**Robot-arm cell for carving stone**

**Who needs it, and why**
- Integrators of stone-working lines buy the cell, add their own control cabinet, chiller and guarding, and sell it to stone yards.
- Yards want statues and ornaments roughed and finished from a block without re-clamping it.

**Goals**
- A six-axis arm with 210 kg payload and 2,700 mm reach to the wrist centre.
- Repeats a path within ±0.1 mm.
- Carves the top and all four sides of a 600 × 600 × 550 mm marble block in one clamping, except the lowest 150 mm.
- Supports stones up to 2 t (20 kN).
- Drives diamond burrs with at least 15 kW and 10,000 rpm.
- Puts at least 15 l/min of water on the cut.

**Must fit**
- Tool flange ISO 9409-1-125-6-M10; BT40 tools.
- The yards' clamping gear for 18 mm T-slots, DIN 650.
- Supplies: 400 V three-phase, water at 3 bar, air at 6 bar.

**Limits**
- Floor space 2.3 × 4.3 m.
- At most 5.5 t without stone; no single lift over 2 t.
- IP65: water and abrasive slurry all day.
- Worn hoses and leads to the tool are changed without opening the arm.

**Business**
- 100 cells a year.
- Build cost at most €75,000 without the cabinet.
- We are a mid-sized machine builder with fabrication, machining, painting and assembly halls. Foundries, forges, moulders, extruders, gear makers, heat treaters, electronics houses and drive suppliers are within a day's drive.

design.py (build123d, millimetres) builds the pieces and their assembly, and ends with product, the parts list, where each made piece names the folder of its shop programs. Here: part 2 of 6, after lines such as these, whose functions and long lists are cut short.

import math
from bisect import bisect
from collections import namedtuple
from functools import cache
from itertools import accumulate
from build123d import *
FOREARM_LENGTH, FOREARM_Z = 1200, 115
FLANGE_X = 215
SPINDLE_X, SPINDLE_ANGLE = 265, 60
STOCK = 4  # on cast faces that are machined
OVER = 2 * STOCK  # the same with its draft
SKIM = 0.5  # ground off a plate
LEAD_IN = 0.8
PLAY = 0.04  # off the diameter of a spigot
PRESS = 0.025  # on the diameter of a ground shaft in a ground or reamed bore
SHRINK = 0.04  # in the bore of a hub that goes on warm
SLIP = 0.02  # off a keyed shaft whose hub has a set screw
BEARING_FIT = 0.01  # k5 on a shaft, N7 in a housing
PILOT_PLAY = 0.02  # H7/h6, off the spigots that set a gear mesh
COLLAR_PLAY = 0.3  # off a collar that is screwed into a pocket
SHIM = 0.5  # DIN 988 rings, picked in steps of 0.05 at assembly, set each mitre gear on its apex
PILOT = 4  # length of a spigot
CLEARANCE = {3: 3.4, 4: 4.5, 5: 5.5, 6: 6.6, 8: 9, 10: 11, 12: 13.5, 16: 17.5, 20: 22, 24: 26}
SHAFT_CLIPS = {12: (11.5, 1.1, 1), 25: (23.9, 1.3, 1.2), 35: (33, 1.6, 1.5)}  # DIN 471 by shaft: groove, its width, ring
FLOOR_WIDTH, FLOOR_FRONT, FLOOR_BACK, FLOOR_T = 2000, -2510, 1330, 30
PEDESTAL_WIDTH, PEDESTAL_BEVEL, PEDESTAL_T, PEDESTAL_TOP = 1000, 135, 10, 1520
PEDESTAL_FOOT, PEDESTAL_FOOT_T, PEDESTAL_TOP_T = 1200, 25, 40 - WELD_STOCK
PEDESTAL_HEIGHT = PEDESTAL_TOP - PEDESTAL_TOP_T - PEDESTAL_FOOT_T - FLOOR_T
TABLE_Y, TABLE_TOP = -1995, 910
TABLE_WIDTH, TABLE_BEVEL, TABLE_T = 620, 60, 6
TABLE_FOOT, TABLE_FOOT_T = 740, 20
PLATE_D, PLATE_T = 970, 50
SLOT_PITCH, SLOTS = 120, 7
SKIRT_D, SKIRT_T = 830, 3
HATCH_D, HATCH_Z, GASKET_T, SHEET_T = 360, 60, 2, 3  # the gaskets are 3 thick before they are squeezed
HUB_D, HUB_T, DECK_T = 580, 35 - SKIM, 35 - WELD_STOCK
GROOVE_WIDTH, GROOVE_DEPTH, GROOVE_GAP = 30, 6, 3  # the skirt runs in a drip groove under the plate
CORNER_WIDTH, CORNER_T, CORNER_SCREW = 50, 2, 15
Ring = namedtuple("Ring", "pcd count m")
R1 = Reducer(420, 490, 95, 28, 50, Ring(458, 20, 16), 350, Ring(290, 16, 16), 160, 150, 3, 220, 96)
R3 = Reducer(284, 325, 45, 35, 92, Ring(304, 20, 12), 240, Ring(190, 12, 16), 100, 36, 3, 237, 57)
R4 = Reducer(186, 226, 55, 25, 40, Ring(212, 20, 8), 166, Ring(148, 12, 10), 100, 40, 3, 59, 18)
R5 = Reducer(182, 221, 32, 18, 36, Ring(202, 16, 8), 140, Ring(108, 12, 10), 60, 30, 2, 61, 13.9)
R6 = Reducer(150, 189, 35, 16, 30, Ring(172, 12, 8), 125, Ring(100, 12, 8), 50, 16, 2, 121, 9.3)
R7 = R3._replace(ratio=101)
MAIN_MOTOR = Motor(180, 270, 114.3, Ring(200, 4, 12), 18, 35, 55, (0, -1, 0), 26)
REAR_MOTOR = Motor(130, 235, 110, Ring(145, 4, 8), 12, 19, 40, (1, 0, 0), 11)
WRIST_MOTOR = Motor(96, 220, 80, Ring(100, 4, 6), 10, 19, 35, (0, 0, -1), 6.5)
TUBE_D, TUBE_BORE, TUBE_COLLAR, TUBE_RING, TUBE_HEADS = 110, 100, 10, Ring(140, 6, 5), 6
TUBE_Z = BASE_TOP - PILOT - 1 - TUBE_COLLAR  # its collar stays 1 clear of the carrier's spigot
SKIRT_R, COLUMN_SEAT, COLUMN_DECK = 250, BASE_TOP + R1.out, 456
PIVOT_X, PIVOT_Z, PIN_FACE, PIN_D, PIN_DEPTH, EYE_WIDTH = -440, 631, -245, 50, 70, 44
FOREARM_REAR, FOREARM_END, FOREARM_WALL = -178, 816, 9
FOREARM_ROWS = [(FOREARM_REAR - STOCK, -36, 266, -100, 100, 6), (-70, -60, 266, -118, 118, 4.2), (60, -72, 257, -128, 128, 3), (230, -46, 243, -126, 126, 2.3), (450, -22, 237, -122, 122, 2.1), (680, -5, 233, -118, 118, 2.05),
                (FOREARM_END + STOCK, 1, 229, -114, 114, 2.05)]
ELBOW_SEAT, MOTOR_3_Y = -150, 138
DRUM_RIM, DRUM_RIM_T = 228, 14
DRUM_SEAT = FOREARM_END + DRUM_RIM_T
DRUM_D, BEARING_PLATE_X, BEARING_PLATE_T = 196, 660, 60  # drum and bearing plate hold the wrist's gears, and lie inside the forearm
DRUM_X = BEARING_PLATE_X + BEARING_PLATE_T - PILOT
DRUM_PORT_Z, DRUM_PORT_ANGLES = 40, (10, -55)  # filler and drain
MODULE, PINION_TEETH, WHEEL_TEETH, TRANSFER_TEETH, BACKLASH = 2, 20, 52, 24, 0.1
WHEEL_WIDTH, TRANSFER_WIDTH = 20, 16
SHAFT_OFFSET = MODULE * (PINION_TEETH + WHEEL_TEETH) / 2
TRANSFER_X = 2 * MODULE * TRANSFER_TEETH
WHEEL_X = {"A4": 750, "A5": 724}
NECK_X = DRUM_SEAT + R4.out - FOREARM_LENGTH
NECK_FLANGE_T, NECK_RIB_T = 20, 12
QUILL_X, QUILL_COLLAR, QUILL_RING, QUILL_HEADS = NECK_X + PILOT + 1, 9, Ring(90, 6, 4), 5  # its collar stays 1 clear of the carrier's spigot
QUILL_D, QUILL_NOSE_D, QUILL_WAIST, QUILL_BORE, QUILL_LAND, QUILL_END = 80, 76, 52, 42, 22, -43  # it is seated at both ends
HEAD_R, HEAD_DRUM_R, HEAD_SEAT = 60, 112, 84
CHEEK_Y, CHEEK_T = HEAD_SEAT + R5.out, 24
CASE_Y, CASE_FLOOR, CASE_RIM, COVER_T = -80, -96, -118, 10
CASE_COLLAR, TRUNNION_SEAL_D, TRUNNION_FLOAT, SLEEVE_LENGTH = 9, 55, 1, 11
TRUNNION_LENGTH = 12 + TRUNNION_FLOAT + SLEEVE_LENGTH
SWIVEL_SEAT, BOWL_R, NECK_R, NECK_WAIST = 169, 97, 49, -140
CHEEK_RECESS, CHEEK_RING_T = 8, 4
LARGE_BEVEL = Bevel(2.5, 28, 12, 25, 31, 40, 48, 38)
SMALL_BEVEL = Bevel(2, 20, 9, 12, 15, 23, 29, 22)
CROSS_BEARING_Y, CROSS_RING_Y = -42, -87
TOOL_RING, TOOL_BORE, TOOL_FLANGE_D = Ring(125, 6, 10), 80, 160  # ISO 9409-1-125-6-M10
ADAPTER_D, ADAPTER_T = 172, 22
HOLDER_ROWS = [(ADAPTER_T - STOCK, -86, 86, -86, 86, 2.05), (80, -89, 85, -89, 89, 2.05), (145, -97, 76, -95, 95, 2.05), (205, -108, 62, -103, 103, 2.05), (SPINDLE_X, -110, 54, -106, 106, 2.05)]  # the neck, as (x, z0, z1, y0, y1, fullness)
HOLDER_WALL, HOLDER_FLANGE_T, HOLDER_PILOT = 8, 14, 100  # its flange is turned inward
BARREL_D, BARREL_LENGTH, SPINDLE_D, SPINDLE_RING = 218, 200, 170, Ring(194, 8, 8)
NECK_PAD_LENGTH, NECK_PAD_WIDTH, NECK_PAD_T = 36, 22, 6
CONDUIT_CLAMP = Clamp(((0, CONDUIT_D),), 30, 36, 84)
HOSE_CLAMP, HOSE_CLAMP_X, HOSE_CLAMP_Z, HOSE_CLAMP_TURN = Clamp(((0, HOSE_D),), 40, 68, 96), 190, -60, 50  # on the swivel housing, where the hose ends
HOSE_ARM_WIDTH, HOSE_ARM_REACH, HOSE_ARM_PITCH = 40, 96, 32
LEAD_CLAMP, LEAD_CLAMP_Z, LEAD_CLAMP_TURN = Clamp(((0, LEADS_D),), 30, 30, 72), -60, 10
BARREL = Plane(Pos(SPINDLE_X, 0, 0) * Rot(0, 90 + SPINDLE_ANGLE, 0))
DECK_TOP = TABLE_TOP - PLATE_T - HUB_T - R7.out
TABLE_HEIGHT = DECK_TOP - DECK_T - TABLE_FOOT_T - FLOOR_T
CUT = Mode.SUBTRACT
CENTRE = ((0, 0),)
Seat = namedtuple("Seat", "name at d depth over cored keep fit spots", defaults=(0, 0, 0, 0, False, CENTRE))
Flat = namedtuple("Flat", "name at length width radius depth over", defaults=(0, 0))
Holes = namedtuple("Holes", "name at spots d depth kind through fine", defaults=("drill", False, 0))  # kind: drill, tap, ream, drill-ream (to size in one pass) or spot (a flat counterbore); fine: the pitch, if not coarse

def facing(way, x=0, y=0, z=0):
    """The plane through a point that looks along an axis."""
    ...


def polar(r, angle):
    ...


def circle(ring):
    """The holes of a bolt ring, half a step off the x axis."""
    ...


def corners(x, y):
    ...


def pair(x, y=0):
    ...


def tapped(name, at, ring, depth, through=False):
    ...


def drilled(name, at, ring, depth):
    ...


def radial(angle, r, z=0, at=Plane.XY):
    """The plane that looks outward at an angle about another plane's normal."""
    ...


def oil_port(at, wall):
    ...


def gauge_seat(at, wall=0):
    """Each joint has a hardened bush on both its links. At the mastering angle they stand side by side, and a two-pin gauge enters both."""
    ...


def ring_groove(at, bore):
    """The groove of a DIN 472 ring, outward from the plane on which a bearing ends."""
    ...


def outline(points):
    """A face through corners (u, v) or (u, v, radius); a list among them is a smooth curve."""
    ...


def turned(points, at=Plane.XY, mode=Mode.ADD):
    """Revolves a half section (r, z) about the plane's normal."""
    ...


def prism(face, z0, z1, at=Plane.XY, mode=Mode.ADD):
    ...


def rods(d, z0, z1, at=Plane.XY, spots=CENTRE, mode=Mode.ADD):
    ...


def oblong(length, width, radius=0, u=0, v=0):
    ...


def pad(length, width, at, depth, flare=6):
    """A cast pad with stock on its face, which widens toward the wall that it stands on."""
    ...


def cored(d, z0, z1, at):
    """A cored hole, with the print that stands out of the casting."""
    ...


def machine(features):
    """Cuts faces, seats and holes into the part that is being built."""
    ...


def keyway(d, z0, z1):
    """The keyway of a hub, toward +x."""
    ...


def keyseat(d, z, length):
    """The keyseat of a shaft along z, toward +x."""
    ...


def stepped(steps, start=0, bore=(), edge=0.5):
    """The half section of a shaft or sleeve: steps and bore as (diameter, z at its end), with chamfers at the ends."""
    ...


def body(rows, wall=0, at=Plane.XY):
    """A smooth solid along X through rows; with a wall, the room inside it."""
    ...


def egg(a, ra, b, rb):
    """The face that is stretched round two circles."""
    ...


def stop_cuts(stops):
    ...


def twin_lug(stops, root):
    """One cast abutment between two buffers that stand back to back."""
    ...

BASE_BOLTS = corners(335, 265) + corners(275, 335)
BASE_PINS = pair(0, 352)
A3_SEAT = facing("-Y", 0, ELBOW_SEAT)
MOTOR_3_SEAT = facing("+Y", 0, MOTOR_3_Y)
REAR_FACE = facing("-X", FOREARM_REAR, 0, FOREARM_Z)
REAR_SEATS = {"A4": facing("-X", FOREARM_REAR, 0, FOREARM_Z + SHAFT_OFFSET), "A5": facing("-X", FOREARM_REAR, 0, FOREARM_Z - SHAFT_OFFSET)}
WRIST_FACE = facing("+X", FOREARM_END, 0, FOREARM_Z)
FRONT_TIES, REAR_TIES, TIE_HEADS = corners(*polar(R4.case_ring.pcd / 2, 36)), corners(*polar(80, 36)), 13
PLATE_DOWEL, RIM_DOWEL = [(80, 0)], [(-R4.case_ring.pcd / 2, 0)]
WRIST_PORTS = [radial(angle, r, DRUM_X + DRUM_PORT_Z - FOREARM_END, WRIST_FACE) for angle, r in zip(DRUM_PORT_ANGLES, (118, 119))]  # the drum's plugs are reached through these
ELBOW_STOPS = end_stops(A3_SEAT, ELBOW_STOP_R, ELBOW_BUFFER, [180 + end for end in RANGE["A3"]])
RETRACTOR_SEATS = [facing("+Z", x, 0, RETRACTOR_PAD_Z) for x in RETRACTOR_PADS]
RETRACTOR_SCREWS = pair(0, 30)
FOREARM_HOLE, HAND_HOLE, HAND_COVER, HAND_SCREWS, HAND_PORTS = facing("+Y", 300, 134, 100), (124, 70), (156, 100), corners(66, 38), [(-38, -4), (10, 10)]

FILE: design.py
A3_PORTS = [facing("-Z", 0, ELBOW_SEAT + 36, -168), facing("-X", -168, ELBOW_SEAT + 36)]
FOREARM_EARTH = facing("+Y", 0, MOTOR_3_Y, -106)
BELLY_PAD, REAR_PAD = FOREARM_PADS = [Plane(Pos(250, -55, -44) * Rot(155, 0, 90)), facing("+Y", -40, 128, 188)]  # the first stays as cast
FOREARM_CUTS = [
    Seat("A3 case face", A3_SEAT, 346, over=OVER, cored=R3.body - 2 * STOCK),
    Seat("A3 case pilot", A3_SEAT, R3.body, 22, cored=R3.body - 2 * STOCK, fit=True),
    tapped("A3 case screws", A3_SEAT, R3.case_ring, 23),
    Seat("seal seat", A3_SEAT.offset(-R3.back - 5), 56, 9, fit=True),
    Holes("input shaft", A3_SEAT.offset(-R3.back - 14), CENTRE, 50, 8, "spot", True),
    *stop_cuts(ELBOW_STOPS),
    Seat("motor 3 face", MOTOR_3_SEAT, 256, over=OVER, cored=104),
    Seat("motor 3 pilot", MOTOR_3_SEAT, MAIN_MOTOR.spigot, 34, cored=104, fit=True),
    tapped("motor 3 screws", MOTOR_3_SEAT, MAIN_MOTOR.ring, 20),
    Flat("hand hole face", FOREARM_HOLE, HAND_COVER[0] + 20, HAND_COVER[1] + 20, 11, over=OVER),
    Holes("hand hole screws", FOREARM_HOLE, HAND_SCREWS, 5, 9, "tap"),
    *[oil_port(at, 26) for at in A3_PORTS],
    Holes("earth screw", FOREARM_EARTH, CENTRE, 6, 12, "tap"),
    gauge_seat(facing("+Z", 0, ELBOW_SEAT + 10, 166.5)),
    Flat("rear face", REAR_FACE, 230, 340, 11, over=OVER),
    *[Seat("rear motor pilot", at, REAR_MOTOR.spigot, 26, cored=102, fit=True) for at in REAR_SEATS.values()],
    *[tapped("rear motor screws", at, REAR_MOTOR.ring, 15) for at in REAR_SEATS.values()],
    Seat("wrist face", WRIST_FACE, DRUM_RIM + 20, over=OVER, cored=DRUM_D - 2 * STOCK),
    Seat("wrist pilot", WRIST_FACE, DRUM_D, 36, cored=DRUM_D - 2 * STOCK, fit=True),
    tapped("wrist screws", WRIST_FACE, R4.case_ring, 19),
    Holes("dowel", WRIST_FACE, RIM_DOWEL, 8, 12, "drill-ream"),
    *[oil_port(at, 14) for at in WRIST_PORTS],
    *[Flat("retractor pad", at, 70, 110, 11, over=OVER) for at in RETRACTOR_SEATS],
    *[Holes("retractor screws", at, RETRACTOR_SCREWS, 10, 20, "tap") for at in RETRACTOR_SEATS],
    Flat("clamp pad", REAR_PAD, 52, 122, 11, over=OVER),
    *[Holes("clamp screws", at, pair(0, CONDUIT_CLAMP.span / 2), 8, 15, "tap") for at in FOREARM_PADS],
]


@cache
def forearm_skin():
    with BuildPart() as skin:
        add(body(FOREARM_ROWS, at=Plane.XZ))
        turned([(0, ELBOW_SEAT - STOCK), (166, ELBOW_SEAT - STOCK), (171, 0), (168, 50, 60), (124, 112), (121, MOTOR_3_Y + STOCK), (0, MOTOR_3_Y + STOCK)], facing("+Y"))
        twin_lug(ELBOW_STOPS, 70)
        pad(*HAND_COVER, FOREARM_HOLE, 30, 3)
        for at in RETRACTOR_SEATS:
            pad(44, 96, at, 62)
        pad(38, 106, REAR_PAD, 100, 4)
        loft([BELLY_PAD * oblong(38, 112, 8), BELLY_PAD.offset(-26) * oblong(66, 136, 20)], ruled=True)
    return skin.part


@cache
def forearm_room():
    with BuildPart() as room:
        add(body(FOREARM_ROWS, FOREARM_WALL, Plane.XZ))
        turned([(0, FOREARM_REAR + 24 - FOREARM_END), (300, FOREARM_REAR + 24 - FOREARM_END), (300, -200), (92, -28), (0, -28)], WRIST_FACE, Mode.INTERSECT)
        turned([(0, -90), (158, -90), (157, 46, 55), (112, 106), (0, 106)], facing("+Y"))
        rods(330, -R3.back - 21, 0, A3_SEAT, mode=CUT)
        rods(232, -33, 0, MOTOR_3_SEAT, mode=CUT)
        for at in FOREARM_PADS + RETRACTOR_SEATS:
            prism(oblong(32, 102, 12), -33, 0, at, CUT)
        prism(oblong(*HAND_COVER, 16), -18, 0, FOREARM_HOLE, CUT)
        rods(20, -26, 0, REAR_SEATS["A5"], circle(REAR_MOTOR.ring), CUT)
        cored(104, -40, 40, MOTOR_3_SEAT)
        cored(DRUM_D - 2 * STOCK, -60, 70, WRIST_FACE)
        for at in REAR_SEATS.values():
            cored(102, -40, 60, at)
        extrude(FOREARM_HOLE.offset(-50) * oblong(*HAND_HOLE, HAND_HOLE[1] / 2), 90, taper=2)  # hand hole, and the way for the leads of motor 6
        r = R3.body / 2
        turned([(0, -R3.back - 5), (r + 3, -R3.back - 5, 4), (r + 3, -20), (r - STOCK, -20), (r - STOCK - 1, 40), (0, 40)], A3_SEAT)
    return room.part


def make_forearm():
    with BuildPart() as forearm:
        add(forearm_skin())
        add(forearm_room(), mode=CUT)
        machine(FOREARM_CUTS)
    return forearm.part


# ================================================================ wrist body
NECK_FACE = facing("-X", NECK_X)
QUILL_SEAT = facing("-X", QUILL_X + QUILL_COLLAR)
NOSE_SEAT = Seat("quill nose seat", facing("-X", QUILL_END - QUILL_LAND - 14), QUILL_NOSE_D, QUILL_LAND + 18, cored=QUILL_NOSE_D - 5)
NECK_HEADS = facing("+X", NECK_X + NECK_FLANGE_T)
A5_SEAT = facing("+Y", 0, HEAD_SEAT)
TRUNNION = facing("-Y", 0, CASE_Y - 12)
A5_PORTS = [facing("+Z", 0, -10, HEAD_R), facing("-Z", 0, -10, -HEAD_R)]
NECK_PADS = [facing("+Z", NECK_WAIST, 0, NECK_R - 2), facing("-Z", NECK_WAIST, 0, 2 - NECK_R)]  # the swivel housing lands on them 1.5 degrees past its range
NECK_BORES = [  # in line with each other
    Seat("A4 carrier face", NECK_FACE, 186, over=OVER, cored=QUILL_D - 2 * STOCK),
    Seat("A4 carrier pilot", NECK_FACE, R4.pilot, QUILL_X + QUILL_COLLAR - NECK_X, cored=QUILL_D - 2 * STOCK, fit=True),
    Seat("quill seat", QUILL_SEAT, QUILL_D, QUILL_LAND + 8, cored=QUILL_D - 2 * STOCK, fit=True),
    NOSE_SEAT,
]
WRIST_CUTS = [
    tapped("quill screws", QUILL_SEAT, QUILL_RING, 10),
    drilled("A4 carrier screws", NECK_FACE, R4.carrier_ring, NECK_FLANGE_T),
    Seat("A5 case face", A5_SEAT, 2 * HEAD_DRUM_R + 8, over=OVER, cored=R5.body - 2 * STOCK),
    Seat("A5 case pilot", A5_SEAT, R5.body, R5.back + 1, cored=R5.body - 3 * STOCK, fit=True),
    tapped("A5 case screws", A5_SEAT, R5.case_ring, 14),
    Seat("trunnion end", TRUNNION, 76, over=OVER),
    Seat("trunnion", TRUNNION, 98, TRUNNION_LENGTH, keep=50 + BEARING_FIT, fit=True),
    Seat("cross bearing seat", TRUNNION, 32 - BEARING_FIT, CROSS_BEARING_Y - CASE_Y + 12, fit=True),
    ring_groove(facing("-Y", 0, CROSS_RING_Y), 32),
    Holes("cross shaft", facing("-Y", 0, CROSS_BEARING_Y), CENTRE, 27, 3, "spot", True),
    *[oil_port(at, 22) for at in A5_PORTS],
    gauge_seat(facing("+Y", NECK_X + NECK_FLANGE_T / 2, 88)),
    gauge_seat(facing("-Z", 0, HEAD_SEAT - 12, 0.5 - HEAD_DRUM_R)),
]
NECK_BACK_FACE = Seat("seat of the A4 screws", NECK_HEADS, 190, over=6, keep=126)


@cache
def wrist_skin():
    with BuildPart() as skin:
        front = NECK_X + NECK_FLANGE_T
        turned([(0, NECK_X - STOCK - 3), (88, NECK_X - STOCK), (88, front + 1), (62, front + 3, 3), (NECK_R, NECK_WAIST), (NECK_R, -20), (0, -20)], facing("+X"))
        turned([(0, CASE_Y - 14 - STOCK), (31, CASE_Y - 12 - STOCK), (32, CASE_Y + CASE_COLLAR + 4), (HEAD_R - 3, CASE_Y + CASE_COLLAR + 4, 10), (HEAD_R, 0), (HEAD_R - 1, 32), (98, 40), (HEAD_DRUM_R, 50, 12), (HEAD_DRUM_R - 1, HEAD_SEAT + STOCK), (0, HEAD_SEAT + OVER)], facing("+Y"))
        ribs = outline([(front + 8, -60), (-HEAD_R + 10, -NECK_R - 5), (-HEAD_R + 10, NECK_R + 5), (front + 8, 60)])
        extrude(ribs, NECK_RIB_T / 2, both=True, taper=8)
        for at in NECK_PADS:
            extrude(at * oblong(NECK_PAD_LENGTH + 2, NECK_PAD_WIDTH + 2, 7), 6, taper=-3, mode=CUT)
    return skin.part


@cache
def wrist_room():
    with BuildPart() as room:
        rear, nose, land = QUILL_D / 2 - STOCK, NOSE_SEAT.cored / 2, QUILL_X + QUILL_COLLAR + QUILL_LAND
        turned([(0, NECK_X - 63), (rear, NECK_X - 60), (rear, land + 2), (49, land + 16), (39.5, NECK_WAIST - 20), (39, QUILL_END - QUILL_LAND - 14), (nose, QUILL_END - QUILL_LAND - 2), (nose, QUILL_END), (38.5, QUILL_END + 3), (38.2, -10), (0, -10)], facing("+X"))
        r = R5.body / 2 - STOCK
        turned([(0, CROSS_BEARING_Y + 3), (46, CROSS_BEARING_Y + 3, 8), (48, HEAD_SEAT - R5.back - 3), (r - 1, HEAD_SEAT - R5.back - 2), (r, HEAD_SEAT + 40), (0, HEAD_SEAT + 46)], facing("+Y"))
    return room.part


def make_wrist_body():
    with BuildPart() as wrist:
        add(wrist_skin())
        add(wrist_room(), mode=CUT)
        machine([*NECK_BORES, *WRIST_CUTS, NECK_BACK_FACE])
    return wrist.part


# ================================================================ swivel housing
A6_SEAT = facing("+X", SWIVEL_SEAT)
CHEEK = facing("+Y", 0, CHEEK_Y + CHEEK_T)
CASE_SEAT = facing("-Y", 0, CASE_Y)
A6_PORTS = [facing("-X", 116, 0, z) for z in (58, -58)]
A6_GAUGE_ANGLE = 60
HOSE_ARM_SEAT = Plane(facing("+Y", HOSE_CLAMP_X, CHEEK_Y + CHEEK_T, HOSE_CLAMP_Z).location * Rot(0, 0, -HOSE_CLAMP_TURN) * Pos(0, -HOSE_ARM_REACH))
HOSE_ARM_SCREWS = pair(0, HOSE_ARM_PITCH / 2)
CASE_SCREWS = [(x, z * side) for x, z in ((78, 41), (104, 38)) for side in (1, -1)]
SWIVEL_CUTS = [
    Seat("A6 case face", A6_SEAT, 204, over=OVER, cored=R6.body - 2 * STOCK),
    Seat("A6 case pilot", A6_SEAT, R6.body, R6.back + 1, cored=R6.body - 2 * STOCK, fit=True),
    Holes("room of the A6 bevel", A6_SEAT.offset(-R6.back - 1), CENTRE, 48, 29, "spot"),
    tapped("A6 case screws", A6_SEAT, R6.case_ring, 16),
    Seat("A5 carrier face", facing("-Y", 0, CHEEK_Y), R5.carrier + 10, over=OVER),
    Flat("gear case face", facing("-Y", 91, CASE_Y), 100, 136, 11, over=20),
    Seat("gear case pilot", facing("-Y", TRANSFER_X, CASE_Y), 50, 42, fit=True),
    Holes("room of the cross bevel", facing("-Y", TRANSFER_X, CASE_Y + 42), CENTRE, 46, 36, "spot"),
    Holes("gear case screws", CASE_SEAT, CASE_SCREWS, 8, 14, "tap"),
    Seat("cheek face", CHEEK, 150, over=OVER),
    Seat("recess for the A5 screws", CHEEK, 130, CHEEK_RECESS),
    Seat("A5 carrier pilot", CHEEK.offset(-CHEEK_RECESS), R5.pilot, CHEEK_T - CHEEK_RECESS + 2, fit=True),
    drilled("A5 carrier screws", CHEEK.offset(-CHEEK_RECESS), R5.carrier_ring, CHEEK_T - CHEEK_RECESS),
    Flat("hose arm pad", HOSE_ARM_SEAT, 50, 76, 11, over=OVER),
    Holes("hose arm screws", HOSE_ARM_SEAT, HOSE_ARM_SCREWS, 8, 13, "tap"),
    *[oil_port(at, 18) for at in A6_PORTS],
    gauge_seat(facing("-Z", 0, CHEEK_Y + 10, -HEAD_DRUM_R)),
    gauge_seat(radial(A6_GAUGE_ANGLE, BOWL_R, -12, A6_SEAT)),
]


@cache
def swivel_skin():
    with BuildPart() as skin:
        turned([(0, 100), (30, 100), (34, 116), (70, 118), (BOWL_R, 138, 10), (BOWL_R, SWIVEL_SEAT + STOCK), (0, SWIVEL_SEAT + STOCK + 3)], facing("+X"))
        outer = CHEEK_Y + CHEEK_T
        turned([(0, CHEEK_Y - STOCK - 2), (72, CHEEK_Y - STOCK + 1), (73, CHEEK_Y + 1), (HEAD_DRUM_R, CHEEK_Y + 3), (HEAD_DRUM_R, outer - 7, 8), (70, outer + 1), (0, outer + STOCK + 2)], facing("+Y"))
        add(body([(40, 125, 138, -88, 88, 4), (80, 124, 140, -82, 82, 4), (125, 120, 138, -70, 70, 4), (150, 110, 128, -58, 58, 4)]))
        add(body([(45, -160, -122, -56, 56, 4), (90, -163, -118, -64, 64, 4), (115, -162, -117, -66, 66, 4), (133, -146, -116, -62, 62, 4)], at=Plane(Rot(0, 0, 90))))
        turned([(0, CASE_Y), (32, CASE_Y), (28, 30, 25), (0, 30)], facing("+Y", TRANSFER_X))
        prism(outline([(63, 0), (68, -57, 14), (138, -57), (138, 57), (68, 57, 14)]), -22, STOCK, CASE_SEAT)
        pad(36, 60, HOSE_ARM_SEAT, 17, 1)
    return skin.part


@cache
def swivel_room():
    with BuildPart() as room:
        cored(R6.body - 2 * STOCK, -R6.back - 2, 70, A6_SEAT)
        cored(38, -74, 40, facing("-Y", TRANSFER_X, CASE_Y))
    return room.part


def make_swivel_housing():
    with BuildPart() as swivel:
        add(swivel_skin())
        add(swivel_room(), mode=CUT)
        machine(SWIVEL_CUTS)
    return swivel.part


# ================================================================ spindle holder
HOLDER_FACE = facing("-X", ADAPTER_T)
HOLDER_HEADS = facing("+X", ADAPTER_T + HOLDER_FLANGE_T)
SPINDLE_SEAT = BARREL.offset(BARREL_LENGTH / 2)
HOLDER_WINDOW, HOLDER_WINDOW_SIZE = facing("-Z", 100, 0, -60), (100, 72)  # the flange's screws go in through it
LEAD_PAD = Plane(BARREL.location * facing("+Y", 0, BARREL_D / 2 + 6, LEAD_CLAMP_Z).location * Rot(0, 0, -90 - LEAD_CLAMP_TURN))
HOLDER_DOWEL = [(-TOOL_RING.pcd / 2, 0)]
BARREL_DRAIN = radial(90, BARREL_D / 2, 41, BARREL)  # water leaves the room round the spindle just above its seat
HOLDER_CUTS = [
    Seat("adapter face", HOLDER_FACE, ADAPTER_D + 14, over=OVER, cored=HOLDER_PILOT - 2 * STOCK),
    Seat("adapter pilot", HOLDER_FACE, HOLDER_PILOT, HOLDER_FLANGE_T + STOCK + 1, cored=HOLDER_PILOT - 2 * STOCK, fit=True),
    drilled("adapter screws", HOLDER_FACE, TOOL_RING, HOLDER_FLANGE_T),
    Holes("dowel", HOLDER_FACE, HOLDER_DOWEL, 10, HOLDER_FLANGE_T, "drill-ream", True),
    Flat("clamp pad", LEAD_PAD, 52, 110, 11, over=OVER),
    Holes("clamp screws", LEAD_PAD, pair(0, LEAD_CLAMP.span / 2), 8, 14, "tap"),
]
HOLDER_BACK_FACE = Seat("seat of the adapter screws", HOLDER_HEADS, 145, over=6, cored=HOLDER_PILOT)
BARREL_CUTS = [
    Seat("spindle face", SPINDLE_SEAT, BARREL_D + 10, over=OVER, cored=SPINDLE_D - 2 * STOCK),
    Seat("spindle seat", SPINDLE_SEAT, SPINDLE_D, 52, cored=SPINDLE_D - 2 * STOCK, fit=True),
    tapped("spindle screws", SPINDLE_SEAT, SPINDLE_RING, 18),
    Holes("drain of the barrel", BARREL_DRAIN, CENTRE, 10, 21, "drill", True),
]


@cache
def holder_skin():
    half, r = BARREL_LENGTH / 2, BARREL_D / 2
    with BuildPart() as skin:
        add(body(HOLDER_ROWS, at=Plane.XZ))
        rods(BARREL_D - 20, -half - 60, -half + 5, BARREL, mode=CUT)
        turned([(0, -half - 4), (r, -half, 8), (r, half + STOCK), (0, half + STOCK + 3)], BARREL)
        pad(38, 94, LEAD_PAD, 22, 4)
    return skin.part


@cache
def holder_room():
    half, r = BARREL_LENGTH / 2, SPINDLE_D / 2
    with BuildPart() as room:
        add(body(HOLDER_ROWS, HOLDER_WALL, Plane.XZ))
        rods(2 * BARREL_D, STOCK, SPINDLE_X - 70, HOLDER_HEADS, mode=Mode.INTERSECT)
        rods(BARREL_D - 2, -half - 70, -half + 22, BARREL, mode=CUT)
        cored(HOLDER_PILOT - 2 * STOCK, -30, 60, HOLDER_FACE)
        extrude(HOLDER_WINDOW * oblong(*HOLDER_WINDOW_SIZE, 30), 90, taper=2)
        turned([(0, -half - 66), (r + 3, -half - 60), (r + 3, -half + 10), (r + 13, -half + 20), (r + 13, half - 60), (r - STOCK, half - 46), (r - STOCK, half + 60), (0, half + 66)], BARREL)
    return room.part


def make_spindle_holder():
    with BuildPart() as holder:
        add(holder_skin())
        add(holder_room(), mode=CUT)
        machine([*HOLDER_CUTS, HOLDER_BACK_FACE, *BARREL_CUTS])
    return holder.part


# ================================================================ gear case and cover on the swivel housing
CASE_BACK = facing("+Y", TRANSFER_X, CASE_Y)
CASE_SPIGOT = facing("+Y", TRANSFER_X, CROSS_BEARING_Y + 3)
CASE_FACE = facing("-Y", 0, CASE_RIM)
CASE_MOUTH = facing("+Y", 0, CASE_Y + CASE_COLLAR)
COVER_SCREWS = [(x, z * side) for x, z in ((-68, 30), (-8, 74), (56, 59), (118, 27)) for side in (1, -1)]
GEAR_CASE_CUTS = [
    Flat("cover face", facing("-Y", 22, CASE_RIM), 244, 200, 11, over=6),
    Flat("gear room", facing("-Y", TRANSFER_X / 2, CASE_RIM), TRANSFER_X + 56, 56, 28, CASE_FLOOR - CASE_RIM),
    Seat("cross bearing seat", facing("-Y", TRANSFER_X, CASE_FLOOR), 32 - BEARING_FIT, CROSS_BEARING_Y - CASE_FLOOR, fit=True),
    ring_groove(facing("-Y", TRANSFER_X, CROSS_RING_Y), 32),
    Holes("idler pin", facing("-Y", TRANSFER_X / 2, CASE_FLOOR), CENTRE, 12, 26, "ream", True),
    Holes("heads of the case screws", CASE_FACE, CASE_SCREWS, 14, 10, "spot"),
    Holes("case screws", CASE_FACE.offset(-10), CASE_SCREWS, CLEARANCE[8], 32, "drill", True),
    Holes("cover screws", CASE_FACE, COVER_SCREWS, 5, 12, "tap"),
    Seat("spigot end", CASE_SPIGOT, 62, over=3),
    Seat("spigot", CASE_SPIGOT, 92, CROSS_BEARING_Y + 3 - CASE_Y, keep=50 - PLAY, fit=True),
    Seat("back face", CASE_BACK, 100, over=3, keep=58),
    *[Flat("back face", facing("+Y", 101, CASE_Y, z), 94, 48, 7, over=3) for z in (50, -50)],
    Seat("collar face", CASE_MOUTH, 94, over=3),
    Holes("cross shaft", CASE_SPIGOT, CENTRE, 27, 3, "spot", True),
    Seat("trunnion bearing seat", CASE_MOUTH, 72 - BEARING_FIT, CASE_COLLAR + 12, fit=True),
    Seat("room of the inner ring", facing("+Y", 0, CASE_Y - 12), 62, 1),
    Holes("trunnion", facing("+Y", 0, CASE_Y - 13), CENTRE, 30, 3, "spot", True),
]
COVER_PORTS = [facing("-Y", 24, CASE_RIM - COVER_T - 5, z) for z in (17, -17)]
COVER_CUTS = [
    Flat("joint face", facing("+Y", 22, CASE_RIM), 244, 200, 11, over=3),
    Holes("screws", facing("+Y", 0, CASE_RIM), COVER_SCREWS, CLEARANCE[5], COVER_T, "drill", True),
    Holes("screw heads", CASE_FACE.offset(COVER_T), COVER_SCREWS, 10, 4, "spot"),
    *[oil_port(at, COVER_T + 5) for at in COVER_PORTS],
]


def case_outline(y, less):
    return facing("-Y", y=y) * egg((0, 0), 92 - less, (78, 0), 59 - less)


@cache
def gear_case_skin():
    with BuildPart() as skin:
        loft([case_outline(CASE_Y + 3, 0), case_outline(CASE_RIM - 3, 2)])
        turned([(0, 0), (29, 0), (28, CROSS_BEARING_Y + 6 - CASE_Y), (0, CROSS_BEARING_Y + 6 - CASE_Y)], CASE_BACK)
        turned([(0, -CASE_COLLAR), (45, -CASE_COLLAR), (44, 3), (0, 3)], CASE_MOUTH)
    return skin.part


def make_gear_case():
    with BuildPart() as case:
        add(gear_case_skin())
        machine(GEAR_CASE_CUTS)
    return case.part


@cache
def cover_skin():
    with BuildPart() as skin:
        loft([case_outline(CASE_RIM + 3, 1.7), case_outline(CASE_RIM - COVER_T, 2.5)])
        fillet(skin.faces().sort_by(Axis.Y)[0].edges(), 3.5)
        loft([facing("-Y", y=CASE_RIM - COVER_T - rise) * egg((0, 0), 64 - less, (78, 0), 36 - less) for rise, less in ((0, 0), (5, 16))])
    return skin.part


def make_gear_case_cover():
    with BuildPart() as cover:
        add(cover_skin())
        machine(COVER_CUTS)
    return cover.part


# ================================================================ wrist gearing
def flank(module, teeth, r):
    """Half the angle that an involute tooth spans at radius r."""
    base = module * teeth / 2 * math.cos(math.radians(20))
    roll = math.acos(min(base / r, 1))
    return (math.pi / 2 - BACKLASH / module) / teeth + math.tan(math.radians(20)) - math.radians(20) - math.tan(roll) + roll


def cut_teeth(teeth, z0, z1):
    pitch = MODULE * teeth / 2
    root, tip = pitch - 1.25 * MODULE, pitch + 1.1 * MODULE
    low = max(pitch * math.cos(math.radians(20)), root)
    side = [polar(r, 180 / teeth - math.degrees(flank(MODULE, teeth, r))) for r in (low + (tip - low) * k / 4 for k in range(5))]
    foot = [polar(root, 180 / teeth - math.degrees(flank(MODULE, teeth, low)))] * (low > root)
    gap = outline([*foot, side, [(u, -v) for u, v in side[::-1]], *[(u, -v) for u, v in foot]])
    extrude([Pos(0, 0, z0) * Rot(0, 0, (k + 0.5) * 360 / teeth) * gap for k in range(teeth)], z1 - z0, dir=(0, 0, 1), mode=CUT)


def gear_section(teeth, width, bore):
    return stepped([(MODULE * (teeth + 2), width)], bore=[(bore, width)])


def spur_gear(teeth, width, bore, keyed=True, tight=0):
    with BuildPart() as gear:
        turned(gear_section(teeth, width, bore - tight))
        cut_teeth(teeth, 0, width)
        if keyed:
            keyway(bore, 0, width)
    return gear.part


def make_a4_wheel():
    return spur_gear(WHEEL_TEETH, WHEEL_WIDTH, R4.stem, tight=SHRINK)


# The A5 wheel's hub runs in the bearing plate, round the coupling of motor 6
A5_HUB = -16
A5_WHEEL_STEPS = [(50 + BEARING_FIT, A5_HUB + 12), (56, 0), (MODULE * (WHEEL_TEETH + 2), WHEEL_WIDTH)]
A5_WHEEL_BORE = [(34, 0), (LARGE_BEVEL.bore - SHRINK, WHEEL_WIDTH)]


def make_a5_wheel():
    with BuildPart() as gear:
        turned(stepped(A5_WHEEL_STEPS, A5_HUB, A5_WHEEL_BORE))
        cut_teeth(WHEEL_TEETH, 0, WHEEL_WIDTH)
        keyway(LARGE_BEVEL.bore, 0, WHEEL_WIDTH)
    return gear.part


def make_transfer_gear():
    return spur_gear(TRANSFER_TEETH, TRANSFER_WIDTH, SMALL_BEVEL.bore)


def make_idler_gear():
    return spur_gear(TRANSFER_TEETH, TRANSFER_WIDTH, IDLER_BORE, keyed=False)


def lathe_piece(half_section, cuts=()):
    with BuildPart() as piece:
        turned(half_section)
        machine(cuts)
    return piece.part


PINION_TAIL, KEY_LENGTH, LONG_KEY = -45, {12: 12, 19: 22, 25: 16}, 20
JAW_D, JAW_HUB, JAW_GAP, JAWS = 40, 25, 16, 3  # backlash-free jaw coupling, size 19
PINION_BEARINGS = (11, BEARING_PLATE_T - 15)
PINION_CUTS = [keyseat(19, PINION_TAIL + 14, KEY_LENGTH[19])]


def pinion_steps(axis):
    """Along z from the rear face of the bearing plate: tail, journal for two 6004 bearings, shoulder, teeth."""
    teeth = WHEEL_X[axis] - BEARING_PLATE_X
    return [(19 - SLIP, -3), (20 + BEARING_FIT, PINION_BEARINGS[1] + 12), (26, teeth - 1), (MODULE * (PINION_TEETH + 2), teeth + WHEEL_WIDTH + 1)]


def pinion(axis):
    steps = pinion_steps(axis)
    with BuildPart() as shaft:
        turned(stepped(steps, PINION_TAIL))
        cut_teeth(PINION_TEETH, steps[2][1], steps[3][1])
        machine(PINION_CUTS)
    return shaft.part


def make_a4_pinion():
    return pinion("A4")


def make_a5_pinion():
    return pinion("A5")

# Shafts of ground bar and tube: their rear end along the forearm, their length, and a keyseat at each end of those that carry gears
ROD_D, ROD_BORE = 25, 19  # first whirl at 7200 rpm; it runs to 4580
ROD_X = FOREARM_REAR + REAR_MOTOR.reach + JAW_GAP
ROD_LENGTH = BEARING_PLATE_X + PINION_TAIL - JAW_GAP - ROD_X
END_GAP = 2  # between the coupling of motor 6 and the hollow shaft
# The hollow shaft runs on two bearings: the one in the quill's nose locates it, the other carries the A5 wheel
HOLLOW_D, HOLLOW_BORE, HOLLOW_LENGTH = 28, 13, FOREARM_LENGTH - LARGE_BEVEL.front - WHEEL_X["A5"]
QUILL_BEARING_X = -LARGE_BEVEL.hub - SHIM - 12
HOLLOW_STEPS = [(25 + BEARING_FIT, WHEEL_WIDTH), (HOLLOW_D, FOREARM_LENGTH + QUILL_BEARING_X - WHEEL_X["A5"]), (25 + BEARING_FIT, HOLLOW_LENGTH)]
# Motor 6 locates the inner shaft, through a shim in the coupling; the mitre gear stops on a circlip
INNER_X = BEARING_PLATE_X + WRIST_MOTOR.reach + 3
INNER_LENGTH = FOREARM_LENGTH - SMALL_BEVEL.front - INNER_X
HOLLOW_CUTS = [keyseat(25, z, KEY_LENGTH[25]) for z in (10, FOREARM_LENGTH - LARGE_BEVEL.front - WHEEL_X["A5"] - 9)]
NEEDLE_D, NEEDLE_WIDTH = 16, 14  # HK1214-2RS
NEEDLE_SEAT = Holes("needle bearing seat", facing("+Z", z=HOLLOW_LENGTH), CENTRE, NEEDLE_D, NEEDLE_WIDTH + 1, "drill-ream")
NEEDLE_TRACK = [WHEEL_X["A5"] + HOLLOW_LENGTH - back - INNER_X for back in (NEEDLE_WIDTH, 0)]
INNER_CLIP_Z = FOREARM_LENGTH - SMALL_BEVEL.hub - SHAFT_CLIPS[12][2] - INNER_X
INNER_STEPS = [(12 + PRESS, 24), (12, INNER_CLIP_Z), (SHAFT_CLIPS[12][0], INNER_CLIP_Z + SHAFT_CLIPS[12][1]), (12 + PRESS, INNER_LENGTH)]
INNER_CUTS = [keyseat(12, 12, LONG_KEY), keyseat(12, INNER_LENGTH - 7, KEY_LENGTH[12])]
CROSS_STEPS = [(12 + PRESS, SMALL_BEVEL.hub + SHIM), (19, -CROSS_BEARING_Y), (15 + BEARING_FIT, 2 - CASE_FLOOR), (12 + PRESS, 2 - CASE_FLOOR + TRANSFER_WIDTH)]
CROSS_CUTS = [keyseat(12, z, KEY_LENGTH[12]) for z in (SMALL_BEVEL.front + 7, CROSS_STEPS[-1][1] - 8)]


def bar(d, bore, length, cuts=()):
    with BuildPart() as piece:
        rods(d, 0, length)
        if bore:
            rods(bore, 0, length, mode=CUT)
        machine(cuts)
    return piece.part


def make_connecting_shaft():
    return bar(ROD_D + SHRINK, ROD_BORE, ROD_LENGTH)


def make_hollow_shaft():
    return lathe_piece(stepped(HOLLOW_STEPS, bore=[(HOLLOW_BORE, HOLLOW_LENGTH)]), [*HOLLOW_CUTS, NEEDLE_SEAT])


def make_inner_shaft():
    return lathe_piece(stepped(INNER_STEPS), INNER_CUTS)


def make_cross_shaft():
    return lathe_piece(stepped(CROSS_STEPS, SMALL_BEVEL.front), CROSS_CUTS)


PINION_SPACER_SECTION = stepped([(41.8, PINION_BEARINGS[1] - PINION_BEARINGS[0] - 12)], bore=[(36, PINION_BEARINGS[1] - PINION_BEARINGS[0] - 12)])
SPACER_LENGTH = CROSS_BEARING_Y - CROSS_RING_Y - 2 * 9
SPACER_SECTION = stepped([(31.8, SPACER_LENGTH)], bore=[(27, SPACER_LENGTH)])
IDLER_SEAT, IDLER_BORE = 15, 28 - 2 * BEARING_FIT  # two 6001 bearings
IDLER_STEPS = [(12 + PRESS, 0), (16, 2), (12 + BEARING_FIT, 2 + TRANSFER_WIDTH)]
QUILL_LENGTH = QUILL_END - QUILL_X
QUILL_STEPS = [(R4.pilot - COLLAR_PLAY, QUILL_COLLAR), (QUILL_D - PILOT_PLAY, QUILL_COLLAR + QUILL_LAND), (QUILL_NOSE_D - PILOT_PLAY, QUILL_LENGTH)]
QUILL_BORES = [(QUILL_BORE, QUILL_BEARING_X - QUILL_X), (47 - BEARING_FIT, QUILL_LENGTH)]
QUILL_RELIEF = [(QUILL_NOSE_D / 2, QUILL_LENGTH - QUILL_LAND), (QUILL_WAIST / 2, QUILL_LENGTH - QUILL_LAND - 30), (QUILL_WAIST / 2, QUILL_COLLAR + QUILL_LAND + 11), (QUILL_D / 2, QUILL_COLLAR + QUILL_LAND - 3)]
QUILL_GROOVE = ring_groove(Plane.XY.offset(QUILL_BEARING_X + 12 - QUILL_X), 47)
QUILL_CUTS = [Holes("screw heads", facing("-Z"), circle(QUILL_RING), 7.5, QUILL_HEADS, "spot"), drilled("screws", facing("-Z"), QUILL_RING, QUILL_COLLAR)]
SLEEVE_BORE = 50 - SHRINK / 2


def make_bearing_spacer():
    return lathe_piece(SPACER_SECTION)


def make_pinion_spacer():
    return lathe_piece(PINION_SPACER_SECTION)


def make_idler_pin():
    return lathe_piece(stepped(IDLER_STEPS, -IDLER_SEAT))


def make_quill():
    with BuildPart() as quill:
        turned(stepped(QUILL_STEPS, bore=QUILL_BORES))
        turned([*QUILL_RELIEF, (QUILL_D / 2, QUILL_LENGTH - QUILL_LAND)], mode=CUT)
        machine([QUILL_GROOVE, *QUILL_CUTS])
    return quill.part


def make_seal_sleeve():
    """The hardened, plunge-ground track of the trunnion seal."""
    return lathe_piece(stepped([(TRUNNION_SEAL_D, SLEEVE_LENGTH)], bore=[(SLEEVE_BORE, SLEEVE_LENGTH)]))


# ================================================================ drum, flanges, pins
DRUM_LENGTH, DRUM_WAIST, DRUM_LAND, PLATE_PILOT = DRUM_SEAT - DRUM_X, DRUM_D - 1, 24, 190
DRUM_RIM_Z, GEAR_ROOM_END = DRUM_LENGTH - DRUM_RIM_T, DRUM_LENGTH - R4.back - 2
DRUM_SECTION = stepped([(DRUM_WAIST, DRUM_RIM_Z - DRUM_LAND), (DRUM_D - PILOT_PLAY, DRUM_RIM_Z), (DRUM_RIM, DRUM_LENGTH)], bore=[(PLATE_PILOT, PILOT), (124, GEAR_ROOM_END), (R4.body, DRUM_LENGTH)], edge=LEAD_IN)
DRUM_FACE, DRUM_FLOOR = Plane.XY.offset(DRUM_LENGTH), facing("-Z", z=PILOT)
DRUM_PORTS = [radial(angle, DRUM_WAIST / 2, DRUM_PORT_Z) for angle in DRUM_PORT_ANGLES]
PINION_SPOTS = pair(0, SHAFT_OFFSET)
DRUM_CUTS = [
    Seat("rooms of the pinions", DRUM_FLOOR, 45, GEAR_ROOM_END - PILOT + 1, spots=PINION_SPOTS),
    Holes("rear tie screws", DRUM_FLOOR, REAR_TIES, 6, 16, "tap"),
    Holes("plate dowel", DRUM_FLOOR, PLATE_DOWEL, 8, 12, "drill-ream"),
    drilled("wrist screws", DRUM_FACE, R4.case_ring, DRUM_RIM_T),
    Holes("front tie screws", DRUM_FACE, FRONT_TIES, 6, DRUM_RIM_T, "tap", True),
    Holes("rim dowel", DRUM_FACE, RIM_DOWEL, 8, DRUM_RIM_T, "drill-ream", True),
    *[Holes("oil port", at, CENTRE, 12, 36, "tap", True, 1.5) for at in DRUM_PORTS],
    gauge_seat(radial(0, DRUM_RIM / 2, DRUM_LENGTH - DRUM_RIM_T / 2)),
]
CENTRE_SEAL_Z, KEY_HOLE = 21, radial(180, DRUM_WAIST / 2, 14)  # the set screw of motor 6 is reached through this hole, on the dry side of the seal
BEARING_PLATE_SECTION = stepped([(DRUM_WAIST, BEARING_PLATE_T - PILOT - 1), (PLATE_PILOT - PILOT_PLAY, BEARING_PLATE_T)],
                                bore=[(WRIST_MOTOR.spigot, 5), (47, CENTRE_SEAL_Z + 7), (40, BEARING_PLATE_T - 16), (62, BEARING_PLATE_T - 13), (72 - BEARING_FIT, BEARING_PLATE_T)])
BEARING_PLATE_CUTS = [
    Seat("bearing seats", facing("-Z"), 42 - BEARING_FIT, PINION_BEARINGS[1] + 12, fit=True, spots=PINION_SPOTS),
    Holes("pinion shafts", facing("-Z", z=PINION_BEARINGS[1] + 12), PINION_SPOTS, 36, 3, "spot", True),
    ring_groove(facing("-Z", z=PINION_BEARINGS[0]), 42)._replace(spots=PINION_SPOTS),
    tapped("motor 6 screws", facing("-Z"), WRIST_MOTOR.ring, 12),
    Holes("heads of the tie screws", facing("-Z"), REAR_TIES, 11, TIE_HEADS, "spot"),
    Holes("tie screws", facing("-Z"), REAR_TIES, CLEARANCE[6], BEARING_PLATE_T, "drill", True),
    Holes("dowel", facing("-Z"), PLATE_DOWEL, 8, BEARING_PLATE_T, "ream", True),
    Holes("key hole", KEY_HOLE, CENTRE, 10, DRUM_WAIST / 2 - 22, "drill", True),
    Holes("plug", KEY_HOLE, CENTRE, 12, 16, "tap"),
]
TOOL_FLANGE_T = FLANGE_X - SWIVEL_SEAT - R6.out
TOOL_FLANGE_SECTION = stepped([(TOOL_FLANGE_D, 0)], -TOOL_FLANGE_T, [(R6.pilot, -8), (TOOL_BORE, 0)], LEAD_IN)
TOOL_DOWEL = [(TOOL_RING.pcd / 2, 0)]
TOOL_FLANGE_CUTS = [
    Holes("heads of the carrier screws", Plane.XY, circle(R6.carrier_ring), 14, 9, "spot"),
    drilled("carrier screws", Plane.XY.offset(-9), R6.carrier_ring, TOOL_FLANGE_T - 9),
    tapped("tool screws", Plane.XY, TOOL_RING, TOOL_FLANGE_T, True),
    Holes("dowel", Plane.XY, TOOL_DOWEL, 10, 10, "ream"),
    gauge_seat(radial(A6_GAUGE_ANGLE, TOOL_FLANGE_D / 2, -TOOL_FLANGE_T / 2)),
]
ADAPTER_SECTION = stepped([(TOOL_BORE - PLAY, 0), (ADAPTER_D, ADAPTER_T), (HOLDER_PILOT - PLAY, ADAPTER_T + PILOT)], -6, [(40, ADAPTER_T + PILOT)], LEAD_IN)
ADAPTER_CUTS = [
    drilled("tool screws", Plane.XY.offset(ADAPTER_T), TOOL_RING, ADAPTER_T),
    Holes("dowels", Plane.XY.offset(ADAPTER_T), TOOL_DOWEL + HOLDER_DOWEL, 10, ADAPTER_T, "ream", True),
]
TUBE_LENGTH = COLUMN_DECK + 12 - TUBE_Z
TUBE_STEPS, TUBE_EDGE = [(R1.pilot - COLLAR_PLAY, TUBE_COLLAR), (TUBE_D, TUBE_LENGTH)], 1.5
TUBE_CUTS = [Holes("screw heads", Plane.XY.offset(TUBE_COLLAR), circle(TUBE_RING), 10, TUBE_HEADS, "spot"), drilled("screws", Plane.XY.offset(TUBE_COLLAR), TUBE_RING, TUBE_COLLAR)]
PIN_COLLAR = 8
PIN_STEPS = [(PIN_D + 1.5 * SHRINK, 0), (60, PIN_COLLAR), (PIN_D - PLAY, PIN_COLLAR + EYE_WIDTH + 0.4)]
PIN_SECTION = stepped(PIN_STEPS, 2 - PIN_DEPTH, edge=1)
PIN_END, NIPPLE_SPOT, RETAINER_T = Plane.XY.offset(PIN_STEPS[-1][1]), [(0, 18)], 6
PIN_CUTS = [
    Holes("retainer screw", PIN_END, CENTRE, 12, 22, "tap"),
    Holes("grease way", PIN_END, NIPPLE_SPOT, 4, EYE_WIDTH / 2 + 3),
    Holes("grease way", facing("+Y", 0, PIN_D / 2 + 0.2, PIN_COLLAR + EYE_WIDTH / 2), CENTRE, 3, 7),
    Holes("grease nipple", PIN_END, NIPPLE_SPOT, 6, 8, "tap"),
]


def make_wrist_drum():
    return lathe_piece(DRUM_SECTION, DRUM_CUTS)


def make_bearing_plate():
    return lathe_piece(BEARING_PLATE_SECTION, BEARING_PLATE_CUTS)


def make_tool_flange():
    return lathe_piece(TOOL_FLANGE_SECTION, TOOL_FLANGE_CUTS)


def make_adapter():
    return lathe_piece(ADAPTER_SECTION, ADAPTER_CUTS)


def make_cable_tube():
    return lathe_piece(stepped(TUBE_STEPS, bore=[(TUBE_BORE, TUBE_LENGTH)], edge=TUBE_EDGE), TUBE_CUTS)


def make_pivot_pin():
    return lathe_piece(PIN_SECTION, PIN_CUTS)


# ================================================================ plate and sheet
# A bent strip: its inner side runs through corners (x, z), turning left; its width lies along y; holes as (leg, distance from that leg's first corner, y, diameter)
Strip = namedtuple("Strip", "corners width t radius holes", defaults=((),))


def pierced(face, *holes):
    """A flat face with round holes, given as (spots, diameter)."""
    with BuildSketch() as flat:
        add(face)
        for spots, d in holes:
            with Locations(*spots):
                Circle(d / 2, mode=CUT)
    return flat.face()


def disc(d):
    return Face(Wire.make_circle(d / 2))


def plate(face, t, cuts=()):
    with BuildPart() as piece:
        prism(face, 0, t)
        machine(cuts)
    return piece.part


def bent(strip, cuts=()):
    points = [Vector(p) for p in strip.corners]
    ways = [(b - a).normalized() for a, b in zip(points, points[1:])]
    outs = [Vector(way.Y, -way.X) for way in ways]
    outer = [p + (a + b) * (strip.t / (1 + a.dot(b))) for p, a, b in zip(points, outs[:1] + outs, outs + outs[-1:])]

    def rounded(line, radius):
        return [(p.X, p.Y, radius) if 0 < k < len(line) - 1 else (p.X, p.Y) for k, p in enumerate(line)]

    with BuildPart() as piece:
        prism(outline(rounded(points, strip.radius) + rounded(outer[::-1], strip.radius + strip.t)), -strip.width / 2, strip.width / 2, Plane.XZ)
        for leg, along, y, d in strip.holes:
            at = points[leg] + ways[leg] * along
            rods(d, -1, strip.t + 1, Plane((at.X, y, at.Y), z_dir=(outs[leg].X, 0, outs[leg].Y)), mode=CUT)
        machine(cuts)
    return piece.part


def rolled(shell, cuts=()):
    (start, end), (z0, z1) = shell.angles, shell.heights
    with BuildPart() as piece:
        revolve(Rot(0, 0, start) * (Plane.XZ * oblong(shell.t, z1 - z0, 0, shell.radius + shell.t / 2, (z0 + z1) / 2)), Axis.Z, end - start)
        for angle, z, d in shell.holes:
            rods(d, -1, shell.t + 1, radial(angle, shell.radius, z), mode=CUT)
        machine(cuts)
    return piece.part


def side_panel(width, bevel, t, height, holes=()):
    """One side of a bevelled square, with half a bevel at each edge."""
    corner, leg = width / 2 - bevel - t * math.tan(math.pi / 8), (bevel / math.sqrt(2) - t * math.tan(math.pi / 8) - 0.05) / math.sqrt(2)
    return Strip([(-corner - leg, t + leg), (-corner, t), (corner, t), (corner + leg, t + leg)], height, t, 1.5 * t, [(1, corner + x, y, d) for x, y, d in holes])


def bevelled_square(width, bevel):
    h, b = width / 2, width / 2 - bevel
    return outline([(u, v, 25) for u, v in [(h, b), (b, h), (-b, h), (-h, b), (-h, -b), (-b, -h), (b, -h), (h, -b)]])


PEDESTAL_BOLTS, TABLE_BOLTS = corners(PEDESTAL_FOOT / 2 - 60, PEDESTAL_FOOT / 2 - 60), corners(TABLE_FOOT / 2 - 52, TABLE_FOOT / 2 - 52)
ANCHORS = corners(PEDESTAL_FOOT / 2 + 50, PEDESTAL_FOOT / 2 - 60) + corners(PEDESTAL_FOOT / 2 - 60, PEDESTAL_FOOT / 2 + 50)  # M20 resin anchors, set on site
FLOOR_DRAINS = [(0, 0), (0, TABLE_Y)]  # under pedestal and table
FLOOR_CUTS = [Holes("anchors and drains", Plane.XY.offset(FLOOR_T), ANCHORS + FLOOR_DRAINS, CLEARANCE[20], FLOOR_T, "drill", True), Holes("pedestal bolts", Plane.XY.offset(FLOOR_T), PEDESTAL_BOLTS, 24, FLOOR_T, "tap", True), Holes("table bolts", facing("+Z", 0, TABLE_Y, FLOOR_T), TABLE_BOLTS, 20, FLOOR_T, "tap", True)]
TOP_FACE = Plane.XY.offset(PEDESTAL_TOP_T)
PEDESTAL_TOP_CUTS = [
    Holes("arm bolts", TOP_FACE, BASE_BOLTS, 24, PEDESTAL_TOP_T, "tap", True),
    Holes("locating pins", TOP_FACE, BASE_PINS, 20, PEDESTAL_TOP_T, "ream", True),
]
TABLE_GLAND = (120, -190)  # across and up the side, from its middle
PEDESTAL_SIDE = side_panel(PEDESTAL_WIDTH, PEDESTAL_BEVEL, PEDESTAL_T, PEDESTAL_HEIGHT)
TABLE_SIDE = side_panel(TABLE_WIDTH, TABLE_BEVEL, TABLE_T, TABLE_HEIGHT)
TABLE_CABLE_SIDE = side_panel(TABLE_WIDTH, TABLE_BEVEL, TABLE_T, TABLE_HEIGHT, [(*TABLE_GLAND, 40.5), (0, HATCH_Z, HATCH_D)])
HATCH, HATCH_RING = facing("-Z", 0, HATCH_Z), Ring(HATCH_D + 26, 8, 5)
HATCH_CUTS = [tapped("hatch screws", HATCH, HATCH_RING, TABLE_T, True)]
CORNER_HEIGHT = TABLE_HEIGHT - 20
CORNER_SCREWS = corners(CORNER_SCREW, CORNER_HEIGHT / 2 - 25)
CORNERS = [Plane((side * (TABLE_WIDTH - TABLE_BEVEL) / 2, 0, TABLE_BEVEL / 2), (-side, 0, -1), (side, 0, -1)) for side in (1, -1)]
CORNER_CUTS = [Holes("strip screws", at, CORNER_SCREWS[::3], 5, TABLE_T, "tap", True) for at in CORNERS]
TABLE_FOOT_CUTS = [Holes("levelling screws", Plane.XY.offset(TABLE_FOOT_T), corners(TABLE_FOOT / 2 - 24, 200) + corners(200, TABLE_FOOT / 2 - 24), 12, TABLE_FOOT_T, "tap", True)]
# The skirt is two half shells, screwed to the deck's corners and tied by a strap behind each seam. Holes as (angle, z, diameter)
SKIRT_HEIGHT = TABLE_TOP - PLATE_T + GROOVE_DEPTH - GROOVE_GAP - DECK_TOP + DECK_T
SKIRT_BORE_R, SKIRT_SEAMS, SEAM_GAP, SEAM_SCREW, A7_GAUGE_ANGLE = SKIRT_D / 2 - SKIRT_T, (-45, 135), 0.05, 2, 45
DECK_SCREWS = [(angle, DECK_T / 2) for angle in (SEAM_SCREW, 85, 95, 180 - SEAM_SCREW)]
STRAP_SCREWS = [(angle, SKIRT_HEIGHT - 35) for angle in (SEAM_SCREW, 180 - SEAM_SCREW)]
Shell = namedtuple("Shell", "radius t angles heights holes")
SKIRT = Shell(SKIRT_BORE_R, SKIRT_T, (SEAM_GAP, 180 - SEAM_GAP), (0, SKIRT_HEIGHT), [*((*spot, CLEARANCE[5]) for spot in DECK_SCREWS + STRAP_SCREWS), (90, DECK_T / 2, 12)])
STRAP = Shell(SKIRT_BORE_R - 4, 4, (-2 * SEAM_SCREW, 2 * SEAM_SCREW), (DECK_T + 2, SKIRT_HEIGHT - 8), [])
STRAP_CUTS = [Holes("skirt screw", radial(angle, SKIRT_BORE_R, STRAP_SCREWS[0][1]), CENTRE, 5, STRAP.t + 0.5, "tap", True) for angle in (SEAM_SCREW, -SEAM_SCREW)]
MOTOR_PLATE_RING, MOTOR_PLATE_T = Ring(350, 8, 10), 40 - SKIM
MOTOR_7_Z = -DECK_T - MOTOR_PLATE_T
DECK_FACE, MOTOR_PLATE_FACE, HUB_FACE = Plane.XY.offset(DECK_T), Plane.XY.offset(MOTOR_PLATE_T), Plane.XY.offset(HUB_T)
DECK_CUTS = [
    Seat("reducer pilot", DECK_FACE, R7.body, DECK_T + 0.5, cored=R7.body - 8, fit=True),
    tapped("reducer screws", DECK_FACE, R7.case_ring, DECK_T, True),
    tapped("motor plate screws", DECK_FACE, MOTOR_PLATE_RING, DECK_T, True),
    *[Holes("skirt screw", radial(seam + angle, SKIRT_BORE_R, z), CENTRE, 5, 12, "tap") for seam in SKIRT_SEAMS for angle, z in DECK_SCREWS],
    gauge_seat(radial(A7_GAUGE_ANGLE, SKIRT_BORE_R, DECK_T / 2)),
]
MOTOR_PLATE_BORE, A7_SUMP, A7_DRAIN = 50, MOTOR_PLATE_FACE.offset(DECK_T - R7.back - 1), facing("-Z", 0, 110)
MOTOR_PLATE_CUTS = [
    Seat("reducer pilot", MOTOR_PLATE_FACE, R7.body, R7.back - DECK_T + 1, cored=MOTOR_PLATE_BORE, fit=True),
    Seat("seal seat", A7_SUMP, 56, 8, cored=MOTOR_PLATE_BORE, fit=True),
    Seat("motor pilot", facing("-Z"), REAR_MOTOR.spigot, PILOT + 1, cored=MOTOR_PLATE_BORE, fit=True),
    oil_port(A7_DRAIN, A7_SUMP.origin.Z),
    drilled("deck screws", MOTOR_PLATE_FACE, MOTOR_PLATE_RING, MOTOR_PLATE_T),
    tapped("motor screws", facing("-Z"), REAR_MOTOR.ring, 15),
]
PLATE_SCREWS = corners(SLOT_PITCH / 2, 1.5 * SLOT_PITCH) + corners(1.5 * SLOT_PITCH, SLOT_PITCH / 2) + corners(1.5 * SLOT_PITCH, 1.5 * SLOT_PITCH)
HUB_CUTS = [
    Holes("heads of the carrier screws", HUB_FACE, circle(R7.carrier_ring), 26, 17, "spot"),
    drilled("carrier screws", HUB_FACE, R7.carrier_ring, HUB_T),
    Holes("plate screws", HUB_FACE, PLATE_SCREWS, 16, HUB_T, "tap", True),
    Seat("carrier pilot", facing("-Z"), R7.pilot, PILOT + 2, cored=R7.pilot - 10, fit=True),
]
PLATE_FACE = Plane.XY.offset(PLATE_T)
SLOT_PLACES = [(k - SLOTS // 2) * SLOT_PITCH for k in range(SLOTS)]
